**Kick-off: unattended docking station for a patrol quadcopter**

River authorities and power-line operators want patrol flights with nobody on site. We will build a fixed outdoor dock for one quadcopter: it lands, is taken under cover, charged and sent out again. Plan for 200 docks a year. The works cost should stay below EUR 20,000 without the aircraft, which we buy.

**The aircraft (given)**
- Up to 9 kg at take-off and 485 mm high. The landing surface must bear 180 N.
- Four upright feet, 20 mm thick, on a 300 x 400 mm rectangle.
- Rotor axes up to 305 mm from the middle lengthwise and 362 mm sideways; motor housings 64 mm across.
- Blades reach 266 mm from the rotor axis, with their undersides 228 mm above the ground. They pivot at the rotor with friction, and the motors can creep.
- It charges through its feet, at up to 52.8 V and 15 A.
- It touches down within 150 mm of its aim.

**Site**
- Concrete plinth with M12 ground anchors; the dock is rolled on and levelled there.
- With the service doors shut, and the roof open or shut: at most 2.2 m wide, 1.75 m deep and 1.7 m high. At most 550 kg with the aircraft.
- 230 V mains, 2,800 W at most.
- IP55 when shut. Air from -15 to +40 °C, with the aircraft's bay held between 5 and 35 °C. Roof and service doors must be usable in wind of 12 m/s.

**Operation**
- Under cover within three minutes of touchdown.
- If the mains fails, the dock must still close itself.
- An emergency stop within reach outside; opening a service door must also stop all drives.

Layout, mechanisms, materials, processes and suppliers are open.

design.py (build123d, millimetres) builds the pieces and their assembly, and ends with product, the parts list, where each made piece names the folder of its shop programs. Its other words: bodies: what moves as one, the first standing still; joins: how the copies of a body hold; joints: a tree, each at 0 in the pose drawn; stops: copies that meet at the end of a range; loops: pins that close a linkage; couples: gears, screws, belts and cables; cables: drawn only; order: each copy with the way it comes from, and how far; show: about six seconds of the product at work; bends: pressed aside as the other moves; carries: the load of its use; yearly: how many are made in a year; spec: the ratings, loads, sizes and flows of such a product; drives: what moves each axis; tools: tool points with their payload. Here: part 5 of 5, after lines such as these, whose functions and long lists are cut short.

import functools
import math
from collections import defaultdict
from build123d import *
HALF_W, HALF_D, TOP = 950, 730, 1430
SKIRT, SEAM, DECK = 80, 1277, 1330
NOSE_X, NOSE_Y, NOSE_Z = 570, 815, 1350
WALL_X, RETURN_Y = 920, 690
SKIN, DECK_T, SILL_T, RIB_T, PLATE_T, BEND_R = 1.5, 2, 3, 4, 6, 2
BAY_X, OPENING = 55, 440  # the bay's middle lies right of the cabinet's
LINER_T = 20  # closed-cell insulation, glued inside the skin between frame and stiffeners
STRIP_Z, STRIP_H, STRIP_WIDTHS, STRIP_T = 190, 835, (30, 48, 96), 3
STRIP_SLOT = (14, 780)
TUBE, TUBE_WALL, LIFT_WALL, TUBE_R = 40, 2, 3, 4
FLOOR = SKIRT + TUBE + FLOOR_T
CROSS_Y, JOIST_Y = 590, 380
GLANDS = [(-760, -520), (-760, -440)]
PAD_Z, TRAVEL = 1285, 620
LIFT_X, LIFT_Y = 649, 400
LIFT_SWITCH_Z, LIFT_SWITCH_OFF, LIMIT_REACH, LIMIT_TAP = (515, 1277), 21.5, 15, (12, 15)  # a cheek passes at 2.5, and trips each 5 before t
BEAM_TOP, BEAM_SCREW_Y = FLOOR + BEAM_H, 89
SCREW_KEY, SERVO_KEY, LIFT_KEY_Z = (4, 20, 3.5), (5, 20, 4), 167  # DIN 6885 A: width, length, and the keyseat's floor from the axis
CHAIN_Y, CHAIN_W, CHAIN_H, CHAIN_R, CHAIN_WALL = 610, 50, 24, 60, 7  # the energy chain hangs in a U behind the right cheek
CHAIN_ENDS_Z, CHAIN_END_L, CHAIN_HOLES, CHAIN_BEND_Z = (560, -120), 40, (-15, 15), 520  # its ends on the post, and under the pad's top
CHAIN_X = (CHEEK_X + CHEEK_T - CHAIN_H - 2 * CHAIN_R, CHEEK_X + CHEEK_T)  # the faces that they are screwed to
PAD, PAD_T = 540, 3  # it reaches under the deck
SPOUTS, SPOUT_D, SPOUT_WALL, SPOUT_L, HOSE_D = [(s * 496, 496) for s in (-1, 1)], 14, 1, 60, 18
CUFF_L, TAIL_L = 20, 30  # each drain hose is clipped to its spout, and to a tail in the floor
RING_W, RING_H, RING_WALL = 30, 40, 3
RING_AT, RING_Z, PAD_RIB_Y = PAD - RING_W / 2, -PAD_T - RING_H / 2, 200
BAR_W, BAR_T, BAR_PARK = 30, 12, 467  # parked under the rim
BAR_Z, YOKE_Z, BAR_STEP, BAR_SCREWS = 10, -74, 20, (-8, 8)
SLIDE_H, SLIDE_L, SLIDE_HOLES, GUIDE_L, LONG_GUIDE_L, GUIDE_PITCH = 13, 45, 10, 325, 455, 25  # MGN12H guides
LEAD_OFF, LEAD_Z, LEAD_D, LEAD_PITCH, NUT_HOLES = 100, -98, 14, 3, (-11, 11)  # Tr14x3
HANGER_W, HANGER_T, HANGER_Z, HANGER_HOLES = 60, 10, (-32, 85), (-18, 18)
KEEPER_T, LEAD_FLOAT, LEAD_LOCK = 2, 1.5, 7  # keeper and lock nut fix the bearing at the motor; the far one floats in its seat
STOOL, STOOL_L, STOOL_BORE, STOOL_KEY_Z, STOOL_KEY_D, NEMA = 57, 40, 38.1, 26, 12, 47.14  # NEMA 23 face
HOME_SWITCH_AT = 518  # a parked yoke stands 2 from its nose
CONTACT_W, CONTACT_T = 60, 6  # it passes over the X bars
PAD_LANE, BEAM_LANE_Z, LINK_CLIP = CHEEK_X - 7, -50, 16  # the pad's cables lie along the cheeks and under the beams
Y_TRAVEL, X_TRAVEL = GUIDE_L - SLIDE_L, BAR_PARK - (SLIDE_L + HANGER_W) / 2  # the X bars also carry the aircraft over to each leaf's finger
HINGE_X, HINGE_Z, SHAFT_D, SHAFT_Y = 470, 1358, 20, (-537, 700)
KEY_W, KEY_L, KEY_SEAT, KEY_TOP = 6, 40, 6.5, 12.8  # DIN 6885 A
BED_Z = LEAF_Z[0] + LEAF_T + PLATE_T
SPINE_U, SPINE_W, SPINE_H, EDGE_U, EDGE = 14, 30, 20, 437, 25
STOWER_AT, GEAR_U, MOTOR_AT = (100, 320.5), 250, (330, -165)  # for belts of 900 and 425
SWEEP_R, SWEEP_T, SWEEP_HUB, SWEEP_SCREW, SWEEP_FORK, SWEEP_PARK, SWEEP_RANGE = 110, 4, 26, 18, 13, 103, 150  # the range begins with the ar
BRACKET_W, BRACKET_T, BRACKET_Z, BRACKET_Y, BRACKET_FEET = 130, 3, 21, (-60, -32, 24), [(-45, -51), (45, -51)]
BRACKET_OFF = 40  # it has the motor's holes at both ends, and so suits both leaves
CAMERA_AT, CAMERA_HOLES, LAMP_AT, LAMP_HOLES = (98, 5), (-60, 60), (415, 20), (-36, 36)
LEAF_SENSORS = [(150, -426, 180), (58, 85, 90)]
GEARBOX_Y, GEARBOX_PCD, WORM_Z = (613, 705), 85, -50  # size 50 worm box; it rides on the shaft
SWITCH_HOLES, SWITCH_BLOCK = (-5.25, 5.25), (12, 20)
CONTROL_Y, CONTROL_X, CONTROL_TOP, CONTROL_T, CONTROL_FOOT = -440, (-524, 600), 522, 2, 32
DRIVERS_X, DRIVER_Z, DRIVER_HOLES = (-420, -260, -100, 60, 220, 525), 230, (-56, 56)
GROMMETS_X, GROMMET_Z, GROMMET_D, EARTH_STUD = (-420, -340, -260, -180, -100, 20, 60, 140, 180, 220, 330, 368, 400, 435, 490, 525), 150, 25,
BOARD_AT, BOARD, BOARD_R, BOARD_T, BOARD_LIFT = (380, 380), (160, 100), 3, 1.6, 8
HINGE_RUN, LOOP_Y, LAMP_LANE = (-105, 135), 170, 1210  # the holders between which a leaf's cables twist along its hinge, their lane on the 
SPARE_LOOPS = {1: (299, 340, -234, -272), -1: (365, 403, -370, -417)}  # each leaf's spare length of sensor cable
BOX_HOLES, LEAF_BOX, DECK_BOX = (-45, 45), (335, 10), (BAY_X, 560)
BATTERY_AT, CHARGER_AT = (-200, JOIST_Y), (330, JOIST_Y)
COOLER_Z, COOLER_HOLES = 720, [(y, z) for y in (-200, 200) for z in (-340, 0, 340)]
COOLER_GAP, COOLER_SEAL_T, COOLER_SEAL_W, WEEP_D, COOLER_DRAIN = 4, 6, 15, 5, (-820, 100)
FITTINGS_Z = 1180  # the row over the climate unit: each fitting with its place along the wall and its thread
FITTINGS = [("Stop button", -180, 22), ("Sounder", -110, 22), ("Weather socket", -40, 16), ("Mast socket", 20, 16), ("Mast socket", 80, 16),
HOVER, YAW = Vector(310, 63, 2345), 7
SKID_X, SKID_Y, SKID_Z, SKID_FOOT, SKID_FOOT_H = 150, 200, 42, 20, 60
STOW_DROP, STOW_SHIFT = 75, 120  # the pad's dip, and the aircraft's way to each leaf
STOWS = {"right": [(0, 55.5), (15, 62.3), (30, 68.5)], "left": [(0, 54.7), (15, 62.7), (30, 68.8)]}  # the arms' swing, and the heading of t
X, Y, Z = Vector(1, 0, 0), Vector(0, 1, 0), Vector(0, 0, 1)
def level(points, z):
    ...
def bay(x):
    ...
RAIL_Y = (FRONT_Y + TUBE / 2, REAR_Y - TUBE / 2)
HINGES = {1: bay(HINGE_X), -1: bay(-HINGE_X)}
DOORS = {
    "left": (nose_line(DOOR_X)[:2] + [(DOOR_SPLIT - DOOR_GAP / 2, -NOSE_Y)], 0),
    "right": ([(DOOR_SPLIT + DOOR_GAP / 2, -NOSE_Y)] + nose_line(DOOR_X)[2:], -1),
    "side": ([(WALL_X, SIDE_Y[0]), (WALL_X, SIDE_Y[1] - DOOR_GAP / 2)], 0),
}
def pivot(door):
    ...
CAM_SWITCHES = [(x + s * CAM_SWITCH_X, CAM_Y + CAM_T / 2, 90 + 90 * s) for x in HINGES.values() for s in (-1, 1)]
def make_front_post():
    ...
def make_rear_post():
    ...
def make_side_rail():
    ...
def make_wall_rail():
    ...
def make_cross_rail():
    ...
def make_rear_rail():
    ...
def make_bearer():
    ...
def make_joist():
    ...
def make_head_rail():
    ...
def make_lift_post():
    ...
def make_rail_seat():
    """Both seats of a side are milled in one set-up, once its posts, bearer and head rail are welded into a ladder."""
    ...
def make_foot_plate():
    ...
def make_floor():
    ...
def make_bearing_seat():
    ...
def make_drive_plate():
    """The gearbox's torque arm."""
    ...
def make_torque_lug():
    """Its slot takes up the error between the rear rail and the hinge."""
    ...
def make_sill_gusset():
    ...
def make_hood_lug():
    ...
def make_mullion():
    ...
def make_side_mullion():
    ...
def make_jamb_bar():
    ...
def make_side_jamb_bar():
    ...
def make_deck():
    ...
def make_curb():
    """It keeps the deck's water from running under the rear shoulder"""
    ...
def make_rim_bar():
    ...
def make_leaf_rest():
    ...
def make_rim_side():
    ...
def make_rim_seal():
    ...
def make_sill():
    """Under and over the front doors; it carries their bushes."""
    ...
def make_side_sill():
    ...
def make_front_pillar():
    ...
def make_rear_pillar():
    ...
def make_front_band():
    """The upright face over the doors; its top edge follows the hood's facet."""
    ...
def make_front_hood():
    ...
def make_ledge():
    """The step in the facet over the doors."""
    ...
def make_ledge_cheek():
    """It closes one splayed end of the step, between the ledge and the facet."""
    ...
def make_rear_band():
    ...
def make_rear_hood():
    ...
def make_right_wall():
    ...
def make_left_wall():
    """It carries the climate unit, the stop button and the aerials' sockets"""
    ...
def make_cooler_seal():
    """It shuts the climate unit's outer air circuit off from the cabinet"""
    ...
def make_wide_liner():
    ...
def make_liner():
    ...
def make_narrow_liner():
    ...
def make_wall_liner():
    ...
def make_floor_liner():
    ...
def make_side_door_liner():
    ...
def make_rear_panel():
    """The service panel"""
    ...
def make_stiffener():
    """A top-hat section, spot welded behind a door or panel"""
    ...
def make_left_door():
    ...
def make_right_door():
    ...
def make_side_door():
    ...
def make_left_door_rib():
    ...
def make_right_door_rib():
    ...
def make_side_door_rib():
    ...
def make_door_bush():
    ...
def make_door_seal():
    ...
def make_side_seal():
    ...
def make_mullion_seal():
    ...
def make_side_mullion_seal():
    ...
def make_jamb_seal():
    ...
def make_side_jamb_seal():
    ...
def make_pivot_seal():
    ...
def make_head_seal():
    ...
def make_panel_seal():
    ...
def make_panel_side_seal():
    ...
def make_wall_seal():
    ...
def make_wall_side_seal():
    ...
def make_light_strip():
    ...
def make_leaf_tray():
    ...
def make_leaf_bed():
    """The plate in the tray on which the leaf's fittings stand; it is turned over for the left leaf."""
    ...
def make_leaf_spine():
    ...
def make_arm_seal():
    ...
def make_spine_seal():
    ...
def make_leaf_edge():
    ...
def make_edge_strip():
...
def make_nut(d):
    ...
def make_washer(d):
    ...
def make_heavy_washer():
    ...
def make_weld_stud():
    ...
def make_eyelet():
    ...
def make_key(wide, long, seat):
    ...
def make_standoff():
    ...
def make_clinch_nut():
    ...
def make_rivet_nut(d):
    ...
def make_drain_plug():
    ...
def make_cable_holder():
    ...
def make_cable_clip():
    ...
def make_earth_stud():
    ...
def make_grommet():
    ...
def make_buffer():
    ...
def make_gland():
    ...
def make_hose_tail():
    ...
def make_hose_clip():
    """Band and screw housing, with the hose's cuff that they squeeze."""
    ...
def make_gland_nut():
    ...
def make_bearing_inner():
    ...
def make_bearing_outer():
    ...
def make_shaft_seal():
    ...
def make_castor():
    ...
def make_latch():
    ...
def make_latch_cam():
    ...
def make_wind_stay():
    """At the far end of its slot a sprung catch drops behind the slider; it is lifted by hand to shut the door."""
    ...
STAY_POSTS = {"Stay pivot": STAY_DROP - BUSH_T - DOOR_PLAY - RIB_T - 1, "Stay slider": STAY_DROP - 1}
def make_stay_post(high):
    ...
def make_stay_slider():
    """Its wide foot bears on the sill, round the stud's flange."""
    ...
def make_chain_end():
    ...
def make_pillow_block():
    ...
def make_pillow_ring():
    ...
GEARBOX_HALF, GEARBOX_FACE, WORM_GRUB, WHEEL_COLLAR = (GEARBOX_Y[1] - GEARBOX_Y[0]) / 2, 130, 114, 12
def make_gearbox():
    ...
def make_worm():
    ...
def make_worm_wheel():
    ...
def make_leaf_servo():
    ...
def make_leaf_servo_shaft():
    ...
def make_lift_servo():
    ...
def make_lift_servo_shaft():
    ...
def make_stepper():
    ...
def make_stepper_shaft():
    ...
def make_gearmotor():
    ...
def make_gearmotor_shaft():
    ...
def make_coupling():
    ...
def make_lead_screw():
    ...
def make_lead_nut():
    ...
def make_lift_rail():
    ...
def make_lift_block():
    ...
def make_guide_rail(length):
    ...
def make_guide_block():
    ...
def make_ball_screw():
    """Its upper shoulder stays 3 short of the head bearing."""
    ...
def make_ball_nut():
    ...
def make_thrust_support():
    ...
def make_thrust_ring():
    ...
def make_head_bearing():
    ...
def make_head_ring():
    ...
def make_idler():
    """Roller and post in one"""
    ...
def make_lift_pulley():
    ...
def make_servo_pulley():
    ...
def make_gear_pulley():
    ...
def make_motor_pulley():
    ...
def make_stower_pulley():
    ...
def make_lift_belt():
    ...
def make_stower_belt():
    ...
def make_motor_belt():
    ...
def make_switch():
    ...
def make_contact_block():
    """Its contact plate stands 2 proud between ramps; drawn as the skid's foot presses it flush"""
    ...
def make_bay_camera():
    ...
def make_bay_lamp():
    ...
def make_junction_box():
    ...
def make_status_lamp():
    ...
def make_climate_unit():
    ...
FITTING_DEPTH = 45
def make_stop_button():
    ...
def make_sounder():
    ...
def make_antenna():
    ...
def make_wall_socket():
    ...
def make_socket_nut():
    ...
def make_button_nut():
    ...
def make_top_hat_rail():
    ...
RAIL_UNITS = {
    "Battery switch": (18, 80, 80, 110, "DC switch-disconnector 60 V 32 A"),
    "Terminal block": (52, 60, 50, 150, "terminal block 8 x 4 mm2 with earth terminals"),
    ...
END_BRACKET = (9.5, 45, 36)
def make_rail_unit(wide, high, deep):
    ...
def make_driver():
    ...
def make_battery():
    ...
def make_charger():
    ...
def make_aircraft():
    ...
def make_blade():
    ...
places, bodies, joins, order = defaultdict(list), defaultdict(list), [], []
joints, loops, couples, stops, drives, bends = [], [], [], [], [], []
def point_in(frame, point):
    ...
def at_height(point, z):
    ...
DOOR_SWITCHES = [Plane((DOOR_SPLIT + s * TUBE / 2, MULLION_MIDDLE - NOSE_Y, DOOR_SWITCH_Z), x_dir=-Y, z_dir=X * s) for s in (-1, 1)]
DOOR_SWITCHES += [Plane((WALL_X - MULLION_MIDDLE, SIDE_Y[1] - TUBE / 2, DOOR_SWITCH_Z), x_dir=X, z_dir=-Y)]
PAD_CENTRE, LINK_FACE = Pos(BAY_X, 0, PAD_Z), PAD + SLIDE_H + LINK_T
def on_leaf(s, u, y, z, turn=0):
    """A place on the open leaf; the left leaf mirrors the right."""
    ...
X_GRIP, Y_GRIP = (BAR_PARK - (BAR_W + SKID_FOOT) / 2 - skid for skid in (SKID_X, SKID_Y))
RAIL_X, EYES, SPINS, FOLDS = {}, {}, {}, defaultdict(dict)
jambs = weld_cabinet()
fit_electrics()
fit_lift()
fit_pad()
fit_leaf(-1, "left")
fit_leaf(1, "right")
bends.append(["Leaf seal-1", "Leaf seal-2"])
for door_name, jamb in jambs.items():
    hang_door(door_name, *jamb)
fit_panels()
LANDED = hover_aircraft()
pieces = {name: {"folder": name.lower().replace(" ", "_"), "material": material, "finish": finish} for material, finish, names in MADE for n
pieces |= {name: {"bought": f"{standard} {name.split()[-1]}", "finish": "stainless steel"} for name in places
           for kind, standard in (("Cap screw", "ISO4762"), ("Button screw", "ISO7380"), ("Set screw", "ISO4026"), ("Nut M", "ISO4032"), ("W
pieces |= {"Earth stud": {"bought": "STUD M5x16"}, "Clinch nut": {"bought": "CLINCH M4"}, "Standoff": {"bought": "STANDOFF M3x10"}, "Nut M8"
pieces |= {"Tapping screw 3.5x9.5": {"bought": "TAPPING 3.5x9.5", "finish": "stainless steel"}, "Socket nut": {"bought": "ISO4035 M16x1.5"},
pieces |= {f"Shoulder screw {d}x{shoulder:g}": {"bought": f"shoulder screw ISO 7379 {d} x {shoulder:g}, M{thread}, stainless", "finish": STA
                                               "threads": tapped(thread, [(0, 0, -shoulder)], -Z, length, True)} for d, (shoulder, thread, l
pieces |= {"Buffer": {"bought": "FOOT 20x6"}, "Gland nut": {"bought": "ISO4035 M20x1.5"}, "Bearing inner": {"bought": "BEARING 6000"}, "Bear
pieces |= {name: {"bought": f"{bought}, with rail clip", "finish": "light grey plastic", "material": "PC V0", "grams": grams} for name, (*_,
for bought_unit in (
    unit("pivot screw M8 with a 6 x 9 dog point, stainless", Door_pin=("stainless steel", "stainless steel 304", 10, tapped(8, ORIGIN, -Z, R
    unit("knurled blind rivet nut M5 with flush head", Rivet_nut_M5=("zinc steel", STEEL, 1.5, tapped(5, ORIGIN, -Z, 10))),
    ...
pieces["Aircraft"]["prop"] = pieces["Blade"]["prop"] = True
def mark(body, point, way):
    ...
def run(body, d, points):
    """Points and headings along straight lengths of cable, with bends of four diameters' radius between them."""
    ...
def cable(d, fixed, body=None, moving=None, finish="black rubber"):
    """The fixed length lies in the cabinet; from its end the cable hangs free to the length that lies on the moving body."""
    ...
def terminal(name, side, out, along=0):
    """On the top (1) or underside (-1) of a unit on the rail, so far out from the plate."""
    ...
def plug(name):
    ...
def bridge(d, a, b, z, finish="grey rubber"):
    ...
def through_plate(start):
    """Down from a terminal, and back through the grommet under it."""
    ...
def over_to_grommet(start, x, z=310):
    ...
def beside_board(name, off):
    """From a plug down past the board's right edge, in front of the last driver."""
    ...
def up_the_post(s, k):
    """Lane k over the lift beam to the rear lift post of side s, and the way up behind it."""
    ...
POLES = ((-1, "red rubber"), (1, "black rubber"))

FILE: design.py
def wire_control_plate():
    (mains_x, mains_y), (net_x, net_y) = GLANDS
    inlet, router = terminal("Terminal block", -1, 25), terminal("Router", 1, 65)
    cable(10, [(mains_x, mains_y, 20), (mains_x, mains_y, 325), at_height(inlet, 325), inlet])
    cable(8, [(net_x, net_y, 20), (net_x, net_y, 510), (net_x + 100, router.Y, 510), at_height(router, 510), router], finish="blue rubber")
    earth = terminal("Terminal block", -1, 8, -18)
    cable(4, [earth, at_height(earth, EARTH_STUD[1]), (EARTH_STUD[0] + 2.5, earth.Y, EARTH_STUD[1])], finish="green rubber")
    for d, a, b, side, out, z in ((6, "Terminal block", "Breaker", 1, 20, 475), (6, "Breaker", "Surge protector", -1, 20, 328), (6, "Breaker", "Drive supply", -1, 34, 310),
                                  (5, "Drive supply", "Control supply", 1, 25, 490), (4, "Control supply", "Safety relay", 1, 52, 490), (4, "Control supply", "Computer", 1, 80, 490),
                                  (4, "Control supply", "Router", 1, 45, 490), (4, "Safety relay", "Contactor", -1, 62, 325), (5, "Computer", "Router", -1, 50, 310)):
        bridge(d, terminal(a, side, out), terminal(b, side, out), z)
    bridge(5, terminal("Control supply", 1, PLUG_OUT, 10), plug("supply"), 500)
    bridge(4, terminal("Computer", 1, PLUG_OUT), plug("computer"), 486)
    for s, finish in POLES:
        bridge(5, terminal("Drive supply", 1, 36 + 3 * s), terminal("Contactor", 1, 36 + 3 * s), 495, finish)
        bridge(5, terminal("Contactor", 1, 58 + 3 * s), terminal("Fuse block", 1, 58 - 3 + 3 * s), 478, finish)
        x, z = GROMMETS_X[3] + 3 * s, FLOOR + 140
        start = terminal("Drive supply", -1, 63, 25) if s > 0 else terminal("Battery switch", -1, 57)
        cable(5, [*over_to_grommet(start, x, 305), (x, -160, z), (x, JOIST_Y - 95, z)], finish=finish)
    bridge(5, terminal("Drive supply", 1, 57, -25), terminal("Battery switch", 1, 57), 490, "red rubber")
    top = DRIVER_Z + 38
    for k, (x, d, out, z) in enumerate(zip(DRIVERS_X, (7, 7, 9, 6, 6, 6), (9, 17, 28, 9, 9, 31), (330, 320, 310, 304, 304, 304))):
        bridge(d, terminal("Fuse block", -1, out, 12 * k - 30), Vector(x + 20, CONTROL_Y - out, top), z)
    for a, b in zip(DRIVERS_X, DRIVERS_X[1:]):
        bridge(4, Vector(a + 40, CONTROL_Y - 23, top), Vector(b - 35, CONTROL_Y - 23, top), top + 25)
    bus = plug("drivers")
    cable(4, [bus, (DRIVERS_X[4] + 35, bus.Y, bus.Z), (DRIVERS_X[4] + 35, bus.Y, top)], finish="grey rubber")
    cooler = terminal("Breaker", -1, 50)
    cable(7, [cooler, at_height(cooler, 310), (-800, cooler.Y, 310), (-800, -150, 310), (-800, -150, COOLER_Z - 360)])
    for k, at in enumerate(DOOR_SWITCHES):
        relay, tail, lane = terminal("Safety relay", -1, 82 + 7 * k), point_in(at.location, (-6, 0, 7.5)), -558 - 10 * k
        turn = tail - at.x_dir * 46
        corner = [turn] if k == 2 else []
        cable(4, [tail, *corner, (turn.X, lane, tail.Z), (relay.X + 80, lane, tail.Z), at_height(relay, tail.Z), relay], finish="yellow rubber")
    motors = terminal("Safety relay", 1, PLUG_OUT + 6)
    bridge(4, motors, plug("motor supply"), 510, "yellow rubber")
    lamp, (x, y), skin = plug("status lamp"), pivot("left"), SKIN + 4.5 - NOSE_Y
    cable(4, [lamp, at_height(lamp, 462), (lamp.X, -645, 462), (lamp.X, -645, 135), (x + 90, -645, 135), (x + 25, y + 15, 135), (x + 25, y + 15, 300)],
          "left door", [(x + 25, y - 8, 900), (x + 25, y - 8, LAMP_LANE), (-NOSE_X, skin + 2, LAMP_LANE), (-NOSE_X + 50, skin, LAMP_LANE), (0, skin, LAMP_LANE), (0, skin, STRIP_Z + (STRIP_H + STRIP_SLOT[1]) / 2 + 10)])


def wire_charger():
    def to_charger(start, off):
        x, z, over = CHARGER_AT[0] + off, FLOOR + 60, BEAM_TOP + 40
        return [*start, (start[-1][0], -220, over), (x, -120, over), (x, 130, over), (x, 200, z), (x, JOIST_Y - 95, z)]

    cable(7, to_charger(through_plate(terminal("Surge protector", -1, 46, 14)), -18))
    cable(4, to_charger(beside_board("charger", -5), 20), finish="grey rubber")
    for s, finish in POLES:
        cable(5, to_charger(over_to_grommet(terminal("Charge contactor", -1, 60 + 3 * s, -12), GROMMETS_X[5] + 3 * s), 4 * s), finish=finish)
    start, coil = plug("charge"), terminal("Charge contactor", 1, 25)
    cable(4, [start, start - X * 25, (start.X - 25, coil.Y, 470), at_height(coil, 470), coil], finish="grey rubber")


def wire_left_wall():
    sounder, weather = plug("sounder"), plug("mast")
    ends = [(5, "yellow rubber", [terminal("Safety relay", 1, 95)]), (4, "grey rubber", [sounder + Vector(-32, -22), sounder]), (5, "grey rubber", [weather + Vector(24, -12), weather])]
    ends += [(5, "black rubber", [end]) for end in (terminal("Computer", 1, 92), terminal("Router", 1, 73), terminal("Router", 1, 73, 14))]
    for k, ((_, y, _), (d, finish, tail)) in enumerate(zip(FITTINGS, ends)):
        x, z = 7 * k - 700, 488 + 5 * k
        cable(d, [(FITTING_DEPTH - WALL_X, y, FITTINGS_Z), (x, y, FITTINGS_Z), (x, y, z), (x, -545 - 7 * k, z), at_height(tail[0], z), *tail], finish=finish)


def wire_earths():
    start, (eye, corner) = Vector(EARTH_STUD[0], CONTROL_Y - 8, EARTH_STUD[1] - 2.5), EYES["main earth"]
    cable(4, [start, at_height(start, eye.Z), (start.X, corner.Y + 75, eye.Z), corner + Y * 75, eye], finish="green rubber")
    cable(4, EYES["left wall earth"], "cabinet", EYES["left wall"][::-1], "green rubber")
    (post, _), (rib, _), clear = EYES["rear panel earth"], EYES["rear panel"], HALF_D - SKIN - LINER_T - 10
    cable(4, [post, (post.X, clear, 300), (rib.X, clear, 300), rib], finish="green rubber")
    for door in DOORS:
        cable(4, EYES[f"{door} door earth"], f"{door} door", EYES[f"{door} door"][::-1], "green rubber")


def motor_plug(k):
    return Vector(DRIVERS_X[k], CONTROL_Y - 19, DRIVER_Z - 48)


def wire_lift():
    cable(7, [*through_plate(motor_plug(2)), (DRIVERS_X[2], -200, 310), (BAY_X, -120, 310), (BAY_X, -30, 310)], finish="orange rubber")
    for k, (name, z) in enumerate(zip(("lower limit", "upper limit"), LIFT_SWITCH_Z)):
        start, x, y, lane = plug(name), bay(LIFT_X + 26 + 8 * k), TUBE / 2 + SWITCH_BLOCK[1] + 7.5 - LIFT_Y, 450 + 22 * k
        cable(4, [start, at_height(start, lane), (x, start.Y, lane), (x, y, lane), (x, y, z), (bay(LIFT_X - LIFT_SWITCH_OFF + 6), y, z)])


def on_pad(points):
    return [PAD_CENTRE.position + Vector(p) for p in points]


def in_chain(y):
    """From the chain's fixed end round its bend, as it hangs with the pad up, to its moving end; the bend sinks by half the pad's way."""
    centre, turns = Vector(bay(sum(CHAIN_X) / 2), y, CHAIN_BEND_Z), range(0, 181, 45)
    bend = [mark("cabinet", centre - X.rotate(Axis.Y, -turn) * CHAIN_R, -Z.rotate(Axis.Y, -turn)) for turn in turns]
    fixed, moving = (z - CHAIN_END_L / 2 for z in CHAIN_ENDS_Z)
    return [mark("cabinet", at_height(centre - X * CHAIN_R, fixed), -Z), *bend, mark("pad", at_height(centre + X * CHAIN_R, PAD_Z + moving), Z)]


def wire_pad():
    lane, low, motor = PAD_LANE, -PAD_T - RING_H - 7.5, PAD + HANGER_T + KEEPER_T + STOOL_L + 60
    fixed_x, moving_x = bay(CHAIN_X[0] + CHAIN_H / 2), CHAIN_X[1] - CHAIN_H / 2
    edges = [-CHAIN_W / 2]

    def lead(d, finish, start, z, onward, across=None, bar=()):
        """Over the beam to the chain, side by side through it, and along the right cheek at height z; or across, under the rear beam, to the left cheek."""
        off = edges[-1] + 0.8 + d / 2
        edges.append(off + d / 2)
        y, over, riser, top = CHAIN_Y + off, 280 - off, fixed_x - 58, CHAIN_ENDS_Z[0] + 55
        fixed = [*start, (start[-1][0], -240, over), (riser, -130, over), (riser, y, over), (riser, y, top), (fixed_x, y, top), (fixed_x, y, CHAIN_ENDS_Z[0])]
        if across is None:
            way = [(moving_x, y, z), (lane, RING_AT, z)]
        else:
            x, beam = 521 - 8 * across, RING_AT - 8 + 8 * across
            way = [(moving_x, y, BEAM_LANE_Z), (x, y, BEAM_LANE_Z), (x, beam, BEAM_LANE_Z), (-RING_AT, beam, BEAM_LANE_Z), (-lane, beam, z)]
        moving = on_pad([(moving_x, y, CHAIN_ENDS_Z[1]), *way, *onward])
        cables.append({"d": d, "finish": finish, "through": run("cabinet", d, fixed) + in_chain(y) + run("pad", d, moving) + list(bar)})

    def charge(s, finish, z):
        """It hangs in a short loop between the cheek and the link of its bar."""
        x, y, top, middle = LINK_FACE + 4.5, s * (BAR_PARK + LINK_CLIP), BAR_Z + BAR_STEP, s * (BAR_PARK - Y_TRAVEL / 2)
        beside, clear, below, end = s * (BAR_PARK + BAR_W / 2 + 4.5), s * (BAR_PARK + 28), top - (BAR_T + CONTACT_T) / 2, SKID_X + CONTACT_W / 2
        bar = [(x, y, -140), (x, y, -10), (x, clear, top), (515, clear, top), (495, beside, top), (280, beside, top), (240, beside, below), (205, s * BAR_PARK, below), (end, s * BAR_PARK, below)]
        start = over_to_grommet(terminal("Charge contactor", -1, 60 + 3 * s, 12), GROMMETS_X[8] + 3 * s)
        lead(5, finish, start, z, [(lane, middle, z), (lane - 4, middle, -140)], bar=run("rear bar" if s > 0 else "front bar", 5, on_pad(bar)))

    def stepper(s, z):
        return [(s * lane, s * 200, z), (s * motor, s * 200, LEAD_Z), (s * motor, s * (LEAD_OFF + STOOL / 2), LEAD_Z)]

    def home(s, z):
        return [(s * lane, 0, z), (s * (PAD + 5), 0, low - SWITCH_BLOCK[1]), (s * (HOME_SWITCH_AT + 6), 0, low - SWITCH_BLOCK[1])]

    charge(1, "black rubber", -71.5)
    lead(7, "orange rubber", through_plate(motor_plug(5)), -64.5, stepper(1, -64.5))
    lead(4, "black rubber", beside_board("right home", 0), -58, home(1, -58))
    charge(-1, "red rubber", -53)
    lead(4, "black rubber", beside_board("front home", 5), -48, [(lane, -570, -48), (RING_AT, -570, low), (RING_AT, -HOME_SWITCH_AT - 6, low)])
    lead(4, "black rubber", through_plate(plug("left home")), -65, home(-1, -65), 0)
    lead(7, "orange rubber", through_plate(motor_plug(3)), -58, stepper(-1, -58), 1)
    under_hanger = [(-20, -RING_AT, BEAM_LANE_Z), (-20, -RING_AT, -120), (0, -motor - 80, -120), (0, -motor - 80, -62), (0, -motor - 16, -62)]
    lead(7, "orange rubber", through_plate(motor_plug(4)), BEAM_LANE_Z, [(-lane, -RING_AT, BEAM_LANE_Z), *under_hanger], 2)
    cables.extend({"d": 12, "finish": "black plastic", "through": in_chain(CHAIN_Y + s * (CHAIN_W / 2 + 6))} for s in (-1, 1))


def lay_hoses():
    """A stretch hose, drawn at its full length, leads from each of the pad's spouts to its tail in the floor."""
    tail, spout = FLOOR + TAIL_L, -PAD_T - SPOUT_L
    for x, y in SPOUTS:
        cable(HOSE_D, [(bay(x), y, tail), (bay(x), y, tail + 20)], "pad", on_pad([(x, y, spout - 20), (x, y, spout)]), "grey rubber")
    cable(HOSE_D, level([COOLER_DRAIN], SKIRT) + level([COOLER_DRAIN], COOLER_Z - 360), finish="grey rubber")


def wire_leaf(s, side):
    light = "#c9ccd1 plastic"

    def lying(*points):
        return [on_leaf(s, *point).position for point in points]

    def along_the_hinge(d, start, k, rise, onward):
        """Up the post, under the deck to the opening, and slantwise over rim and shaft; it only twists, and lies inside the rim when the leaf is shut."""
        lane, riser = up_the_post(s, k)
        x, rear, edge, z = bay(s * (LIFT_X - TUBE / 2 - 6)), CROSS_Y - 40 + rise, bay(s * (OPENING - 7)), DECK - 19 + rise
        front, u = HINGE_RUN[0] - 45 + rise, SPINE_U + SPINE_W + 7
        fixed = [*start, *lane, at_height(riser, 1080), (x, rear, 1220), (x, rear, z), (x, front, z), (edge, front, z), (edge, HINGE_RUN[0] + 20, z + 12), (edge - s * 15, -45, z + 40)]
        cable(d, fixed, f"{side} leaf", lying((u - 12, 45, 24 + rise), (u, 95, 15 + rise), *onward), light)

    lane, riser = up_the_post(s, 2)
    x, y, z = HINGES[s] - s * (GEARBOX_FACE + 125), KEYS_Y[2], HINGE_Z + WORM_Z
    cable(7, [*through_plate(motor_plug(s > 0)), *lane, at_height(riser, z - 60), (riser.X, y, z - 60), (x - s * 35, y, z - 60), (x - s * 35, y, z), (x, y, z)], finish="orange rubber")
    (u, y), low, spine = LEAF_BOX, BED_Z + 7.5, SPINE_U + SPINE_W + 7
    along_the_hinge(7, through_plate(plug(f"{side} leaf")), 1, 0, [(spine, LOOP_Y, 8), (110, LOOP_Y, low), (u - 7, LOOP_Y, low), (u - 7, y + 35, low + 4)])
    if s > 0:
        start = over_to_grommet(terminal("Router", -1, 46, 12), GROMMETS_X[7], 315)
        along_the_hinge(5, start, 0, 10, [(spine, LOOP_Y - 10, 18), (108, LOOP_Y - 10, 8), (108, CAMERA_AT[1] + 52, 0)])
    (first_u, first_y, _), (second_u, second_y, _) = LEAF_SENSORS
    near, far, rear, front = SPARE_LOOPS[s]
    spare = [(297, -95, -9), (297, -232, -9), (near, front, -11), (far, front, -11), (far, rear, -7), (215, rear, -4)]
    for points in (
        [(u + 8, y - 35, 0), (u + 15, -128, 0), (MOTOR_AT[0] + 2 * BRACKET_OFF, MOTOR_AT[1], 0), (MOTOR_AT[0] + 2 * BRACKET_OFF, MOTOR_AT[1], BRACKET_Z + 2)],
        [(u + 7, y + 35, 0), (u + 7, 135, 0), (LAMP_AT[0], 135, 0), (LAMP_AT[0], LAMP_AT[1] + 29, 0)],
        [(u, y - 35, -3), *spare, (190, first_y, low), (first_u + 6, first_y, low)],
        [(u - 9, y - 35, -3), (u - 9, -65, -6), (230, -135, -8), (second_u, -135, -8), (second_u, second_y - 6, low)],
    ):
        cable(4, None, f"{side} leaf", lying(*points), light)


def wire_cams():
    (box_x, box_y), z = DECK_BOX, DECK + 7.5
    for x, y, turn in CAM_SWITCHES:
        tail, s = (1 if turn else -1), (1 if x > box_x else -1)
        end = box_x + s * 35
        back = [(x + tail * 30, y, z), (x + tail * 30, y + 36, z - 3), (end + s * 100, y + 36, z - 3), (end + s * 40, box_y + 8, z + 4), (end, box_y + 8, z + 4)]
        cable(4, [(x + tail * 6, y, z), *(back if tail == s else [(end, y, z + 4)])])
    (lane, riser), y = up_the_post(1, 3), RAIL_Y[1] - 10
    cable(6, [*through_plate(plug("cams")), *lane, at_height(riser, 1225), (riser.X, y, 1225), (box_x, y, 1225), (box_x, y, z + 4), (box_x, box_y + 17, z + 4)])

# Supply rails
#   230 V 13 A: gland, terminal block (earth to the plate's stud), breaker and surge protector; it feeds drive supply, charger and climate unit
#   48 V 20 A: drive supply, backed by the battery through the battery switch; two 6 mm2 cores through the contactor to the fuse block, and a fused pair to each driver (lift 2.5, leaves 1.5, steppers 0.75 mm2)
#   24 V 10 A: control supply; it feeds safety relay, computer, router and controller board, which makes its own 5 V
#   52.8 V 15 A: charger; 4 mm2 cores through the two-pole charge contactor, one to each contact block
# Lift servo with brake and encoder: lift driver, orange hybrid cable. Leaf servos with brakes and encoders: leaf drivers, orange hybrid cables
# Steppers with encoders: stepper drivers, orange cables in the energy chain. All six drivers, the charger and the computer hang on the board's first RS-485 bus
# Stower motor, lamp and two sensors of each leaf: the board's bridge, lamp output and inputs; its encoder: the second RS-485 bus; nine cores to the leaf's junction box
# Cam switches: board inputs through the deck's junction box. Lift limits, home switches, status lamp and sounder: the board, one cable each
# Charge contactor: a board output on the stop circuit's supply; it closes only with the roof shut, all drives at rest and the pack found, and the charger reports volts and current
# Camera: the router, network cable with 24 V. The climate unit's fans run from its own thermostat
# Cellular antenna and the socket for a mast's aircraft-link aerial: the router; the socket for its RTK aerial: the computer's receiver; coaxial leads
# The socket for the mast's wind and rain gauge: 24 V and the second bus
# Stop button and door switches: safety relay, yellow cables; it drops both contactors and the board's motor supply, and the brakes fall in
# The sounder warns before each move; leaves and lift run their last 50 mm at a creep, with the torque limited to 150 N at the edge
# Earth: from the terminal block to the plate and the frame, and from the frame to each door and screwed panel. Ties between the holders are left out
cables, PLUG_OUT = [], BOARD_LIFT + BOARD_T + 3.5
wire_control_plate()
wire_charger()
wire_left_wall()
wire_earths()
wire_lift()
wire_pad()
lay_hoses()
wire_leaf(-1, "left")
wire_leaf(1, "right")
wire_cams()


def carry(shift):
    return {"left bar": X_GRIP + shift, "right bar": X_GRIP - shift}


def arms(left, right):
    return {"left front stower": left, "right front stower": right}


def stow(side):
    """The arms swing their fingers into the rotors' discs, the blades creep against them, and the arms sweep the blades in over the pad."""
    arm = f"{side} front stower"
    sweeps = [{"move": {arm: swing, **{name: angles[k] for name, angles in FOLDS[side].items()}}, "seconds": 0.1 if k else 0.3} for k, (swing, _) in enumerate(STOWS[side])]
    return [{"move": {arm: 0}, "seconds": 0.2}, *sweeps]


def placed(name, piece):
    return [at * piece for at in places[name]]


if __name__ == "__main__":
    assembly = Compound(children=[
        *placed("Cross rail", make_cross_rail()),  # Cross rail
        *placed("Bearer", make_bearer()),  # Bearer
        *placed("Rear rail", make_rear_rail()),  # Rear rail
        *placed("Joist", make_joist()),  # Joist
        *placed("Front post", make_front_post()),  # Front post
        *placed("Rear post", make_rear_post()),  # Rear post
        *placed("Wall rail", make_wall_rail()),  # Wall rail
        *placed("Side rail", make_side_rail()),  # Side rail
        *placed("Foot plate", make_foot_plate()),  # Foot plate
        *placed("Floor", make_floor()),  # Floor
        *placed("Lift post", make_lift_post()),  # Lift post
        *placed("Head rail", make_head_rail()),  # Head rail
        *placed("Rail seat", make_rail_seat()),  # Rail seat
        *placed("Torque lug", make_torque_lug()),  # Torque lug
        *placed("Hood lug", make_hood_lug()),  # Hood lug
        *placed("Bearing seat", make_bearing_seat()),  # Bearing seat
        *placed("Deck", make_deck()),  # Deck
        *placed("Liner", make_liner()),  # Liner
        *placed("Narrow liner", make_narrow_liner()),  # Narrow liner
        *placed("Curb", make_curb()),  # Curb
        *placed("Rim bar", make_rim_bar()),  # Rim bar
        *placed("Leaf rest", make_leaf_rest()),  # Leaf rest
        *placed("Rim side", make_rim_side()),  # Rim side
        *placed("Right wall", make_right_wall()),  # Right wall
        *placed("Side sill", make_side_sill()),  # Side sill
        *placed("Side mullion", make_side_mullion()),  # Side mullion
        *placed("Side jamb bar", make_side_jamb_bar()),  # Side jamb bar
        *placed("Sill", make_sill()),  # Sill
        *placed("Sill gusset", make_sill_gusset()),  # Sill gusset
        *placed("Mullion", make_mullion()),  # Mullion
        *placed("Front pillar", make_front_pillar()),  # Front pillar
        *placed("Jamb bar", make_jamb_bar()),  # Jamb bar
        *placed("Rear pillar", make_rear_pillar()),  # Rear pillar
        *placed("Front band", make_front_band()),  # Front band
        *placed("Ledge", make_ledge()),  # Ledge
        *placed("Ledge cheek", make_ledge_cheek()),  # Ledge cheek
        *placed("Front hood", make_front_hood()),  # Front hood
        *placed("Weld stud", make_weld_stud()),  # Weld stud
        *placed("Eyelet", make_eyelet()),  # Eyelet
        *placed("Nut M6", make_nut(6)),  # Nut M6
        *placed("Rivet nut M5", make_rivet_nut(5)),  # Rivet nut M5
        *placed("Rivet nut M6", make_rivet_nut(6)),  # Rivet nut M6
        *placed("Cable holder", make_cable_holder()),  # Cable holder
        *placed("Tapping screw 3.5x9.5", make_tapping_screw()),  # Tapping screw 3.5x9.5
        *placed("Clinch nut", make_clinch_nut()),  # Clinch nut
        *placed("Drain plug", make_drain_plug()),  # Drain plug
        *placed("Grommet", make_grommet()),  # Grommet
        *placed("Jack screw", make_jack_screw()),  # Jack screw
        *placed("Jack nut", make_gland_nut()),  # Jack nut
        *placed("Anchor plug", make_anchor_plug()),  # Anchor plug
        *placed("Floor liner", make_floor_liner()),  # Floor liner
        *placed("Castor", make_castor()),  # Castor
        *placed("Gland", make_gland()),  # Gland
        *placed("Gland nut", make_gland_nut()),  # Gland nut
        *placed("Rim seal", make_rim_seal()),  # Rim seal
        *placed("Buffer", make_buffer()),  # Buffer
        *placed("Cam switch", make_switch()),  # Cam switch
        *placed("Cap screw M3x20", make_cap_screw(3, 20)),  # Cap screw M3x20
        *placed("Junction box", make_junction_box()),  # Junction box
        *placed("Button screw M4x8", make_button_screw(4, 8)),  # Button screw M4x8
        *placed("Door switch", make_switch()),  # Door switch
        *placed("Side jamb seal", make_side_jamb_seal()),  # Side jamb seal
        *placed("Jamb seal", make_jamb_seal()),  # Jamb seal
        *placed("Door seal", make_door_seal()),  # Door seal
        *placed("Side seal", make_side_seal()),  # Side seal
        *placed("Mullion seal", make_mullion_seal()),  # Mullion seal
        *placed("Side mullion seal", make_side_mullion_seal()),  # Side mullion seal
        *placed("Control plate", make_control_plate()),  # Control plate
        *placed("Earth stud", make_earth_stud()),  # Earth stud
        *placed("Nut M5", make_nut(5)),  # Nut M5
        *placed("Standoff", make_standoff()),  # Standoff
        *placed("Top-hat rail", make_top_hat_rail()),  # Top-hat rail
        *placed("Button screw M4x6", make_button_screw(4, 6)),  # Button screw M4x6
        *placed("Battery switch", make_rail_unit(*RAIL_UNITS["Battery switch"][:3])),  # Battery switch
        *placed("Terminal block", make_rail_unit(*RAIL_UNITS["Terminal block"][:3])),  # Terminal block
        *placed("Breaker", make_rail_unit(*RAIL_UNITS["Breaker"][:3])),  # Breaker
        *placed("Surge protector", make_rail_unit(*RAIL_UNITS["Surge protector"][:3])),  # Surge protector
        *placed("End bracket", make_rail_unit(*END_BRACKET)),  # End bracket
        *placed("Drive supply", make_rail_unit(*RAIL_UNITS["Drive supply"][:3])),  # Drive supply
        *placed("Control supply", make_rail_unit(*RAIL_UNITS["Control supply"][:3])),  # Control supply
        *placed("Contactor", make_rail_unit(*RAIL_UNITS["Contactor"][:3])),  # Contactor
        *placed("Safety relay", make_rail_unit(*RAIL_UNITS["Safety relay"][:3])),  # Safety relay
        *placed("Computer", make_rail_unit(*RAIL_UNITS["Computer"][:3])),  # Computer
        *placed("Router", make_rail_unit(*RAIL_UNITS["Router"][:3])),  # Router
        *placed("Charge contactor", make_rail_unit(*RAIL_UNITS["Charge contactor"][:3])),  # Charge contactor
        *placed("Fuse block", make_rail_unit(*RAIL_UNITS["Fuse block"][:3])),  # Fuse block
        *placed("Leaf driver", make_driver()),  # Leaf driver
        *placed("Lift driver", make_driver()),  # Lift driver
        *placed("Stepper driver", make_driver()),  # Stepper driver
        *placed("Controller board", make_controller_board()),  # Controller board
        *placed("Button screw M3x6", make_button_screw(3, 6)),  # Button screw M3x6
        *placed("Button screw M5x16", make_button_screw(5, 16)),  # Button screw M5x16
        *placed("Battery", make_battery()),  # Battery
        *placed("Charger", make_charger()),  # Charger
        *placed("Lift rail", make_lift_rail()),  # Lift rail
        *placed("Lift block", make_lift_block()),  # Lift block
        *placed("Cap screw M5x16", make_cap_screw(5, 16)),  # Cap screw M5x16
        *placed("Lift stop", make_lift_stop()),  # Lift stop
        *placed("Cap screw M5x30", make_cap_screw(5, 30)),  # Cap screw M5x30
        *placed("Limit block", make_limit_block()),  # Limit block
        *placed("Cap screw M3x25", make_cap_screw(3, 25)),  # Cap screw M3x25
        *placed("Limit switch", make_switch()),  # Limit switch
        *placed("Lift beam", make_lift_beam()),  # Lift beam
        *placed("Beam cap", make_beam_cap()),  # Beam cap
        *placed("Lift servo", make_lift_servo()),  # Lift servo
        *placed("Lift servo shaft", make_lift_servo_shaft()),  # Lift servo shaft
        *placed("Cap screw M5x12", make_cap_screw(5, 12)),  # Cap screw M5x12
        *placed("Servo key", make_key(*SERVO_KEY)),  # Servo key
        *placed("Servo pulley", make_servo_pulley()),  # Servo pulley
        *placed("Set screw M5x6", make_set_screw(5, 6)),  # Set screw M5x6
        *placed("Thrust stool", make_thrust_stool()),  # Thrust stool
        *placed("Thrust support", make_thrust_support()),  # Thrust support
        *placed("Thrust ring", make_thrust_ring()),  # Thrust ring
        *placed("Cap screw M5x50", make_cap_screw(5, 50)),  # Cap screw M5x50
        *placed("Ball screw", make_ball_screw()),  # Ball screw
        *placed("Ball nut", make_ball_nut()),  # Ball nut
        *placed("Lock nut M15", make_lock_nut(15)),  # Lock nut M15
        *placed("Nut bracket", make_nut_bracket()),  # Nut bracket
        *placed("Cap screw M6x20", make_cap_screw(6, 20)),  # Cap screw M6x20
        *placed("Head bearing", make_head_bearing()),  # Head bearing
        *placed("Head ring", make_head_ring()),  # Head ring
        *placed("Set screw M4x5", make_set_screw(4, 5)),  # Set screw M4x5
        *placed("Screw key", make_key(*SCREW_KEY)),  # Screw key
        *placed("Lift pulley", make_lift_pulley()),  # Lift pulley
        *placed("Set screw M5x8", make_set_screw(5, 8)),  # Set screw M5x8
        *placed("Lift belt", make_lift_belt()),  # Lift belt
        *placed("Idler", make_idler()),  # Idler
        *placed("Washer M6", make_washer(6)),  # Washer M6
        *placed("Cap screw M6x16", make_cap_screw(6, 16)),  # Cap screw M6x16
        *placed("Belt hatch", make_belt_hatch()),  # Belt hatch
        *placed("Button screw M5x8", make_button_screw(5, 8)),  # Button screw M5x8
        *placed("Head packer", make_head_packer()),  # Head packer
        *placed("Cap screw M6x25", make_cap_screw(6, 25)),  # Cap screw M6x25
        *placed("Cheek", make_cheek()),  # Cheek
        *placed("Washer M5", make_washer(5)),  # Washer M5
        *placed("Cap screw M5x14", make_cap_screw(5, 14)),  # Cap screw M5x14
        *placed("Nut shim", make_nut_shim()),  # Nut shim
        *placed("Pad beam", make_pad_beam()),  # Pad beam
        *placed("Pad tie", make_pad_tie()),  # Pad tie
        *placed("Pad rib", make_pad_rib()),  # Pad rib
        *placed("Beam plug", make_beam_plug()),  # Beam plug
        *placed("Switch block", make_switch_block()),  # Switch block
        *placed("Cap screw M3x40", make_cap_screw(3, 40)),  # Cap screw M3x40
        *placed("Guide rail", make_guide_rail(GUIDE_L)),  # Guide rail
        *placed("Cap screw M3x8", make_cap_screw(3, 8)),  # Cap screw M3x8
        *placed("Guide block", make_guide_block()),  # Guide block
        *placed("Rail stop", make_rail_stop()),  # Rail stop
        *placed("Bar link", make_bar_link()),  # Bar link
        *placed("Centring bar", make_centring_bar()),  # Centring bar
        *placed("Shoulder screw 6x8", make_shoulder_screw(6)),  # Shoulder screw 6x8
        *placed("Twin lead screw", make_lead_screw()),  # Twin lead screw
        *placed("Twin lead nut", make_lead_nut()),  # Twin lead nut
        *placed("Button screw M4x20", make_button_screw(4, 20)),  # Button screw M4x20
        *placed("Bearing outer", make_bearing_outer()),  # Bearing outer
        *placed("Bearing inner", make_bearing_inner()),  # Bearing inner
        *placed("Hanger", make_hanger()),  # Hanger
        *placed("Cap screw M5x25", make_cap_screw(5, 25)),  # Cap screw M5x25
        *placed("Lock nut M10", make_lock_nut(10)),  # Lock nut M10
        *placed("Long guide rail", make_guide_rail(LONG_GUIDE_L)),  # Long guide rail
        *placed("Long guide block", make_guide_block()),  # Long guide block
        *placed("Lead screw", make_lead_screw()),  # Lead screw
        *placed("Lead nut", make_lead_nut()),  # Lead nut
        *placed("Pad", make_pad()),  # Pad
        *placed("Pad spout", make_pad_spout()),  # Pad spout
        *placed("Pad kerb", make_pad_kerb()),  # Pad kerb
        *placed("Marker sheet", make_marker_sheet()),  # Marker sheet
        *placed("Contact block", make_contact_block()),  # Contact block
        *placed("Button screw M4x16", make_button_screw(4, 16)),  # Button screw M4x16
        *placed("Cable clip", make_cable_clip()),  # Cable clip
        *placed("Pad shim", make_pad_shim()),  # Pad shim
        *placed("Chain post", make_chain_post()),  # Chain post
        *placed("Chain end", make_chain_end()),  # Chain end
        *placed("Chain arm", make_chain_arm()),  # Chain arm
        *placed("Heavy washer", make_heavy_washer()),  # Heavy washer
        *placed("Shoulder screw 8x12", make_shoulder_screw(8)),  # Shoulder screw 8x12
        *placed("Bearing keeper", make_bearing_keeper()),  # Bearing keeper
        *placed("Coupling", make_coupling()),  # Coupling
        *placed("Set screw M4x8", make_set_screw(4, 8)),  # Set screw M4x8
        *placed("Motor stool", make_motor_stool()),  # Motor stool
        *placed("Stepper", make_stepper()),  # Stepper
        *placed("Stepper shaft", make_stepper_shaft()),  # Stepper shaft
        *placed("Cap screw M4x55", make_cap_screw(4, 55)),  # Cap screw M4x55
        *placed("Hose clip", make_hose_clip()),  # Hose clip
        *placed("Hose tail", make_hose_tail()),  # Hose tail
        *placed("Leaf tray", make_leaf_tray()),  # Leaf tray
        *placed("Leaf bed", make_leaf_bed()),  # Leaf bed
        *placed("Leaf spine", make_leaf_spine()),  # Leaf spine
        *placed("Leaf edge", make_leaf_edge()),  # Leaf edge
        *placed("Seam cap", make_seam_cap()),  # Seam cap
        *placed("Edge strip", make_edge_strip()),  # Edge strip
        *placed("Leaf seal", make_leaf_seal()),  # Leaf seal
        *placed("Arm seal", make_arm_seal()),  # Arm seal
        *placed("Hinge shaft", make_hinge_shaft()),  # Hinge shaft
        *placed("Key", make_key(KEY_W, KEY_L, KEY_SEAT)),  # Key
        *placed("Hinge arm", make_hinge_arm()),  # Hinge arm
        *placed("Spine seal", make_spine_seal()),  # Spine seal
        *placed("Set screw M5x12", make_set_screw(5, 12)),  # Set screw M5x12
        *placed("Cap screw M5x20", make_cap_screw(5, 20)),  # Cap screw M5x20
        *placed("Shaft seal", make_shaft_seal()),  # Shaft seal
        *placed("Pillow block", make_pillow_block()),  # Pillow block
        *placed("Pillow ring", make_pillow_ring()),  # Pillow ring
        *placed("Set screw M4x4", make_set_screw(4, 4)),  # Set screw M4x4
        *placed("Switch cam", make_switch_cam()),  # Switch cam
        *placed("Gearbox", make_gearbox()),  # Gearbox
        *placed("Worm", make_worm()),  # Worm
        *placed("Worm wheel", make_worm_wheel()),  # Worm wheel
        *placed("Leaf servo", make_leaf_servo()),  # Leaf servo
        *placed("Leaf servo shaft", make_leaf_servo_shaft()),  # Leaf servo shaft
        *placed("Cap screw M4x12", make_cap_screw(4, 12)),  # Cap screw M4x12
        *placed("Drive plate", make_drive_plate()),  # Drive plate
        *placed("Cap screw M8x16", make_cap_screw(8, 16)),  # Cap screw M8x16
        *placed("Torque bush", make_torque_bush()),  # Torque bush
        *placed("Stower gear", make_stower_gear()),  # Stower gear
        *placed("Gear pulley", make_gear_pulley()),  # Gear pulley
        *placed("Stower hub", make_stower_hub()),  # Stower hub
        *placed("Stower pulley", make_stower_pulley()),  # Stower pulley
        *placed("Stower arm", make_stower_arm()),  # Stower arm
        *placed("Button screw M4x12", make_button_screw(4, 12)),  # Button screw M4x12
        *placed("Finger", make_finger()),  # Finger
        *placed("Axle", make_axle()),  # Axle
        *placed("Cap screw M5x55", make_cap_screw(5, 55)),  # Cap screw M5x55
        *placed("Stower belt", make_stower_belt()),  # Stower belt
        *placed("Motor bracket", make_motor_bracket()),  # Motor bracket
        *placed("Gearmotor", make_gearmotor()),  # Gearmotor
        *placed("Gearmotor shaft", make_gearmotor_shaft()),  # Gearmotor shaft
        *placed("Motor pulley", make_motor_pulley()),  # Motor pulley
        *placed("Set screw M3x6", make_set_screw(3, 6)),  # Set screw M3x6
        *placed("Cap screw M4x8", make_cap_screw(4, 8)),  # Cap screw M4x8
        *placed("Motor belt", make_motor_belt()),  # Motor belt
        *placed("Rail spacer", make_rail_spacer()),  # Rail spacer
        *placed("Leaf rail", make_leaf_rail()),  # Leaf rail
        *placed("Cap screw M5x60", make_cap_screw(5, 60)),  # Cap screw M5x60
        *placed("Stower cover", make_stower_cover()),  # Stower cover
        *placed("Bay lamp", make_bay_lamp()),  # Bay lamp
        *placed("Frost sensor", make_switch()),  # Frost sensor
        *placed("Dew sensor", make_switch()),  # Dew sensor
        *placed("Cap screw M8x20", make_cap_screw(8, 20)),  # Cap screw M8x20
        *placed("Cap screw M8x30", make_cap_screw(8, 30)),  # Cap screw M8x30
        *placed("Washer M8", make_washer(8)),  # Washer M8
        *placed("Nut M8", make_nut(8)),  # Nut M8
        *placed("Bay camera", make_bay_camera()),  # Bay camera
        *placed("Door bush", make_door_bush()),  # Door bush
        *placed("Pivot seal", make_pivot_seal()),  # Pivot seal
        *placed("Head seal", make_head_seal()),  # Head seal
        *placed("Left door", make_left_door()),  # Left door
        *placed("Left door rib", make_left_door_rib()),  # Left door rib
        *placed("Stiffener", make_stiffener()),  # Stiffener
        *placed("Light strip", make_light_strip()),  # Light strip
        *placed("Status lamp", make_status_lamp()),  # Status lamp
        *placed("Latch", make_latch()),  # Latch
        *placed("Door pin", make_door_pin()),  # Door pin
        *placed("Latch cam", make_latch_cam()),  # Latch cam
        *placed("Wind stay", make_wind_stay()),  # Wind stay
        *placed("Stay pivot", make_stay_post(STAY_POSTS["Stay pivot"])),  # Stay pivot
        *placed("Stay slider", make_stay_slider()),  # Stay slider
        *placed("Right door", make_right_door()),  # Right door
        *placed("Right door rib", make_right_door_rib()),  # Right door rib
        *placed("Side door", make_side_door()),  # Side door
        *placed("Side door rib", make_side_door_rib()),  # Side door rib
        *placed("Side door liner", make_side_door_liner()),  # Side door liner
        *placed("Left wall", make_left_wall()),  # Left wall
        *placed("Cooler seal", make_cooler_seal()),  # Cooler seal
        *placed("Climate unit", make_climate_unit()),  # Climate unit
        *placed("Button screw M5x10", make_button_screw(5, 10)),  # Button screw M5x10
        *placed("Stop button", make_stop_button()),  # Stop button
        *placed("Button nut", make_button_nut()),  # Button nut
        *placed("Sounder", make_sounder()),  # Sounder
        *placed("Weather socket", make_wall_socket()),  # Weather socket
        *placed("Socket nut", make_socket_nut()),  # Socket nut
        *placed("Mast socket", make_wall_socket()),  # Mast socket
        *placed("Antenna", make_antenna()),  # Antenna
        *placed("Wall seal", make_wall_seal()),  # Wall seal
        *placed("Wall side seal", make_wall_side_seal()),  # Wall side seal
        *placed("Wall liner", make_wall_liner()),  # Wall liner
        *placed("Rear panel", make_rear_panel()),  # Rear panel
        *placed("Panel seal", make_panel_seal()),  # Panel seal
        *placed("Panel side seal", make_panel_side_seal()),  # Panel side seal
        *placed("Wide liner", make_wide_liner()),  # Wide liner
        *placed("Rear band", make_rear_band()),  # Rear band
        *placed("Rear hood", make_rear_hood()),  # Rear hood
        *placed("Aircraft", make_aircraft()),  # Aircraft
        *placed("Blade", make_blade()),  # Blade
    ])

product = {
    "name": "Drone dock with flip-over roof leaves",
    "yearly": 200,
    "pieces": pieces,
    "bodies": dict(bodies),
    "joins": joins,
    "joints": joints,
    "loops": loops,
    "stops": stops,
    "bends": bends,
    "couples": couples,
    "drives": drives,
    "tools": [{"on": "Pad-1", "at": [BAY_X, 0, PAD_Z], "payload_kg": 9}],
    "cables": cables,
    "order": order,
    "carries": [{"on": ["Pad-1"], "newtons": 180}],
    "show": [
        {"move": {"flight.slide": 0.8 * LANDED, "flight.turn": -YAW, "left bar": X_GRIP - 40, **SPINS, **arms(-SWEEP_PARK, -SWEEP_PARK)}, "seconds": 0.9, "steady": True},
        {"move": {"flight.slide": LANDED}, "seconds": 0.3},
        {"move": carry(0), "seconds": 0.4},
        {"move": {"front bar": Y_GRIP}, "seconds": 0.3},
        {"move": {"front bar": Y_GRIP - 12, "lift": -STOW_DROP}, "seconds": 0.2},
        {"move": carry(STOW_SHIFT), "seconds": 0.2},
        *stow("right"),
        {"move": {**carry(-STOW_SHIFT), **arms(-SWEEP_PARK, 0)}, "seconds": 0.3},
        *stow("left"),
        {"move": {**carry(0), **arms(0, 0)}, "seconds": 0.2},
        {"move": {"front bar": Y_GRIP}, "seconds": 0.1},
        {"move": {"lift": -TRAVEL}, "seconds": 0.7},
        {"move": {"right leaf": 180}, "seconds": 0.6},
        {"move": {"left leaf": 180}, "seconds": 0.6},
    ],
    "spec": {"size": [None, NOSE_Y + HALF_D, None], "grams": 430000, "volts": 230, "watts": 2800, "ip": 55},
}
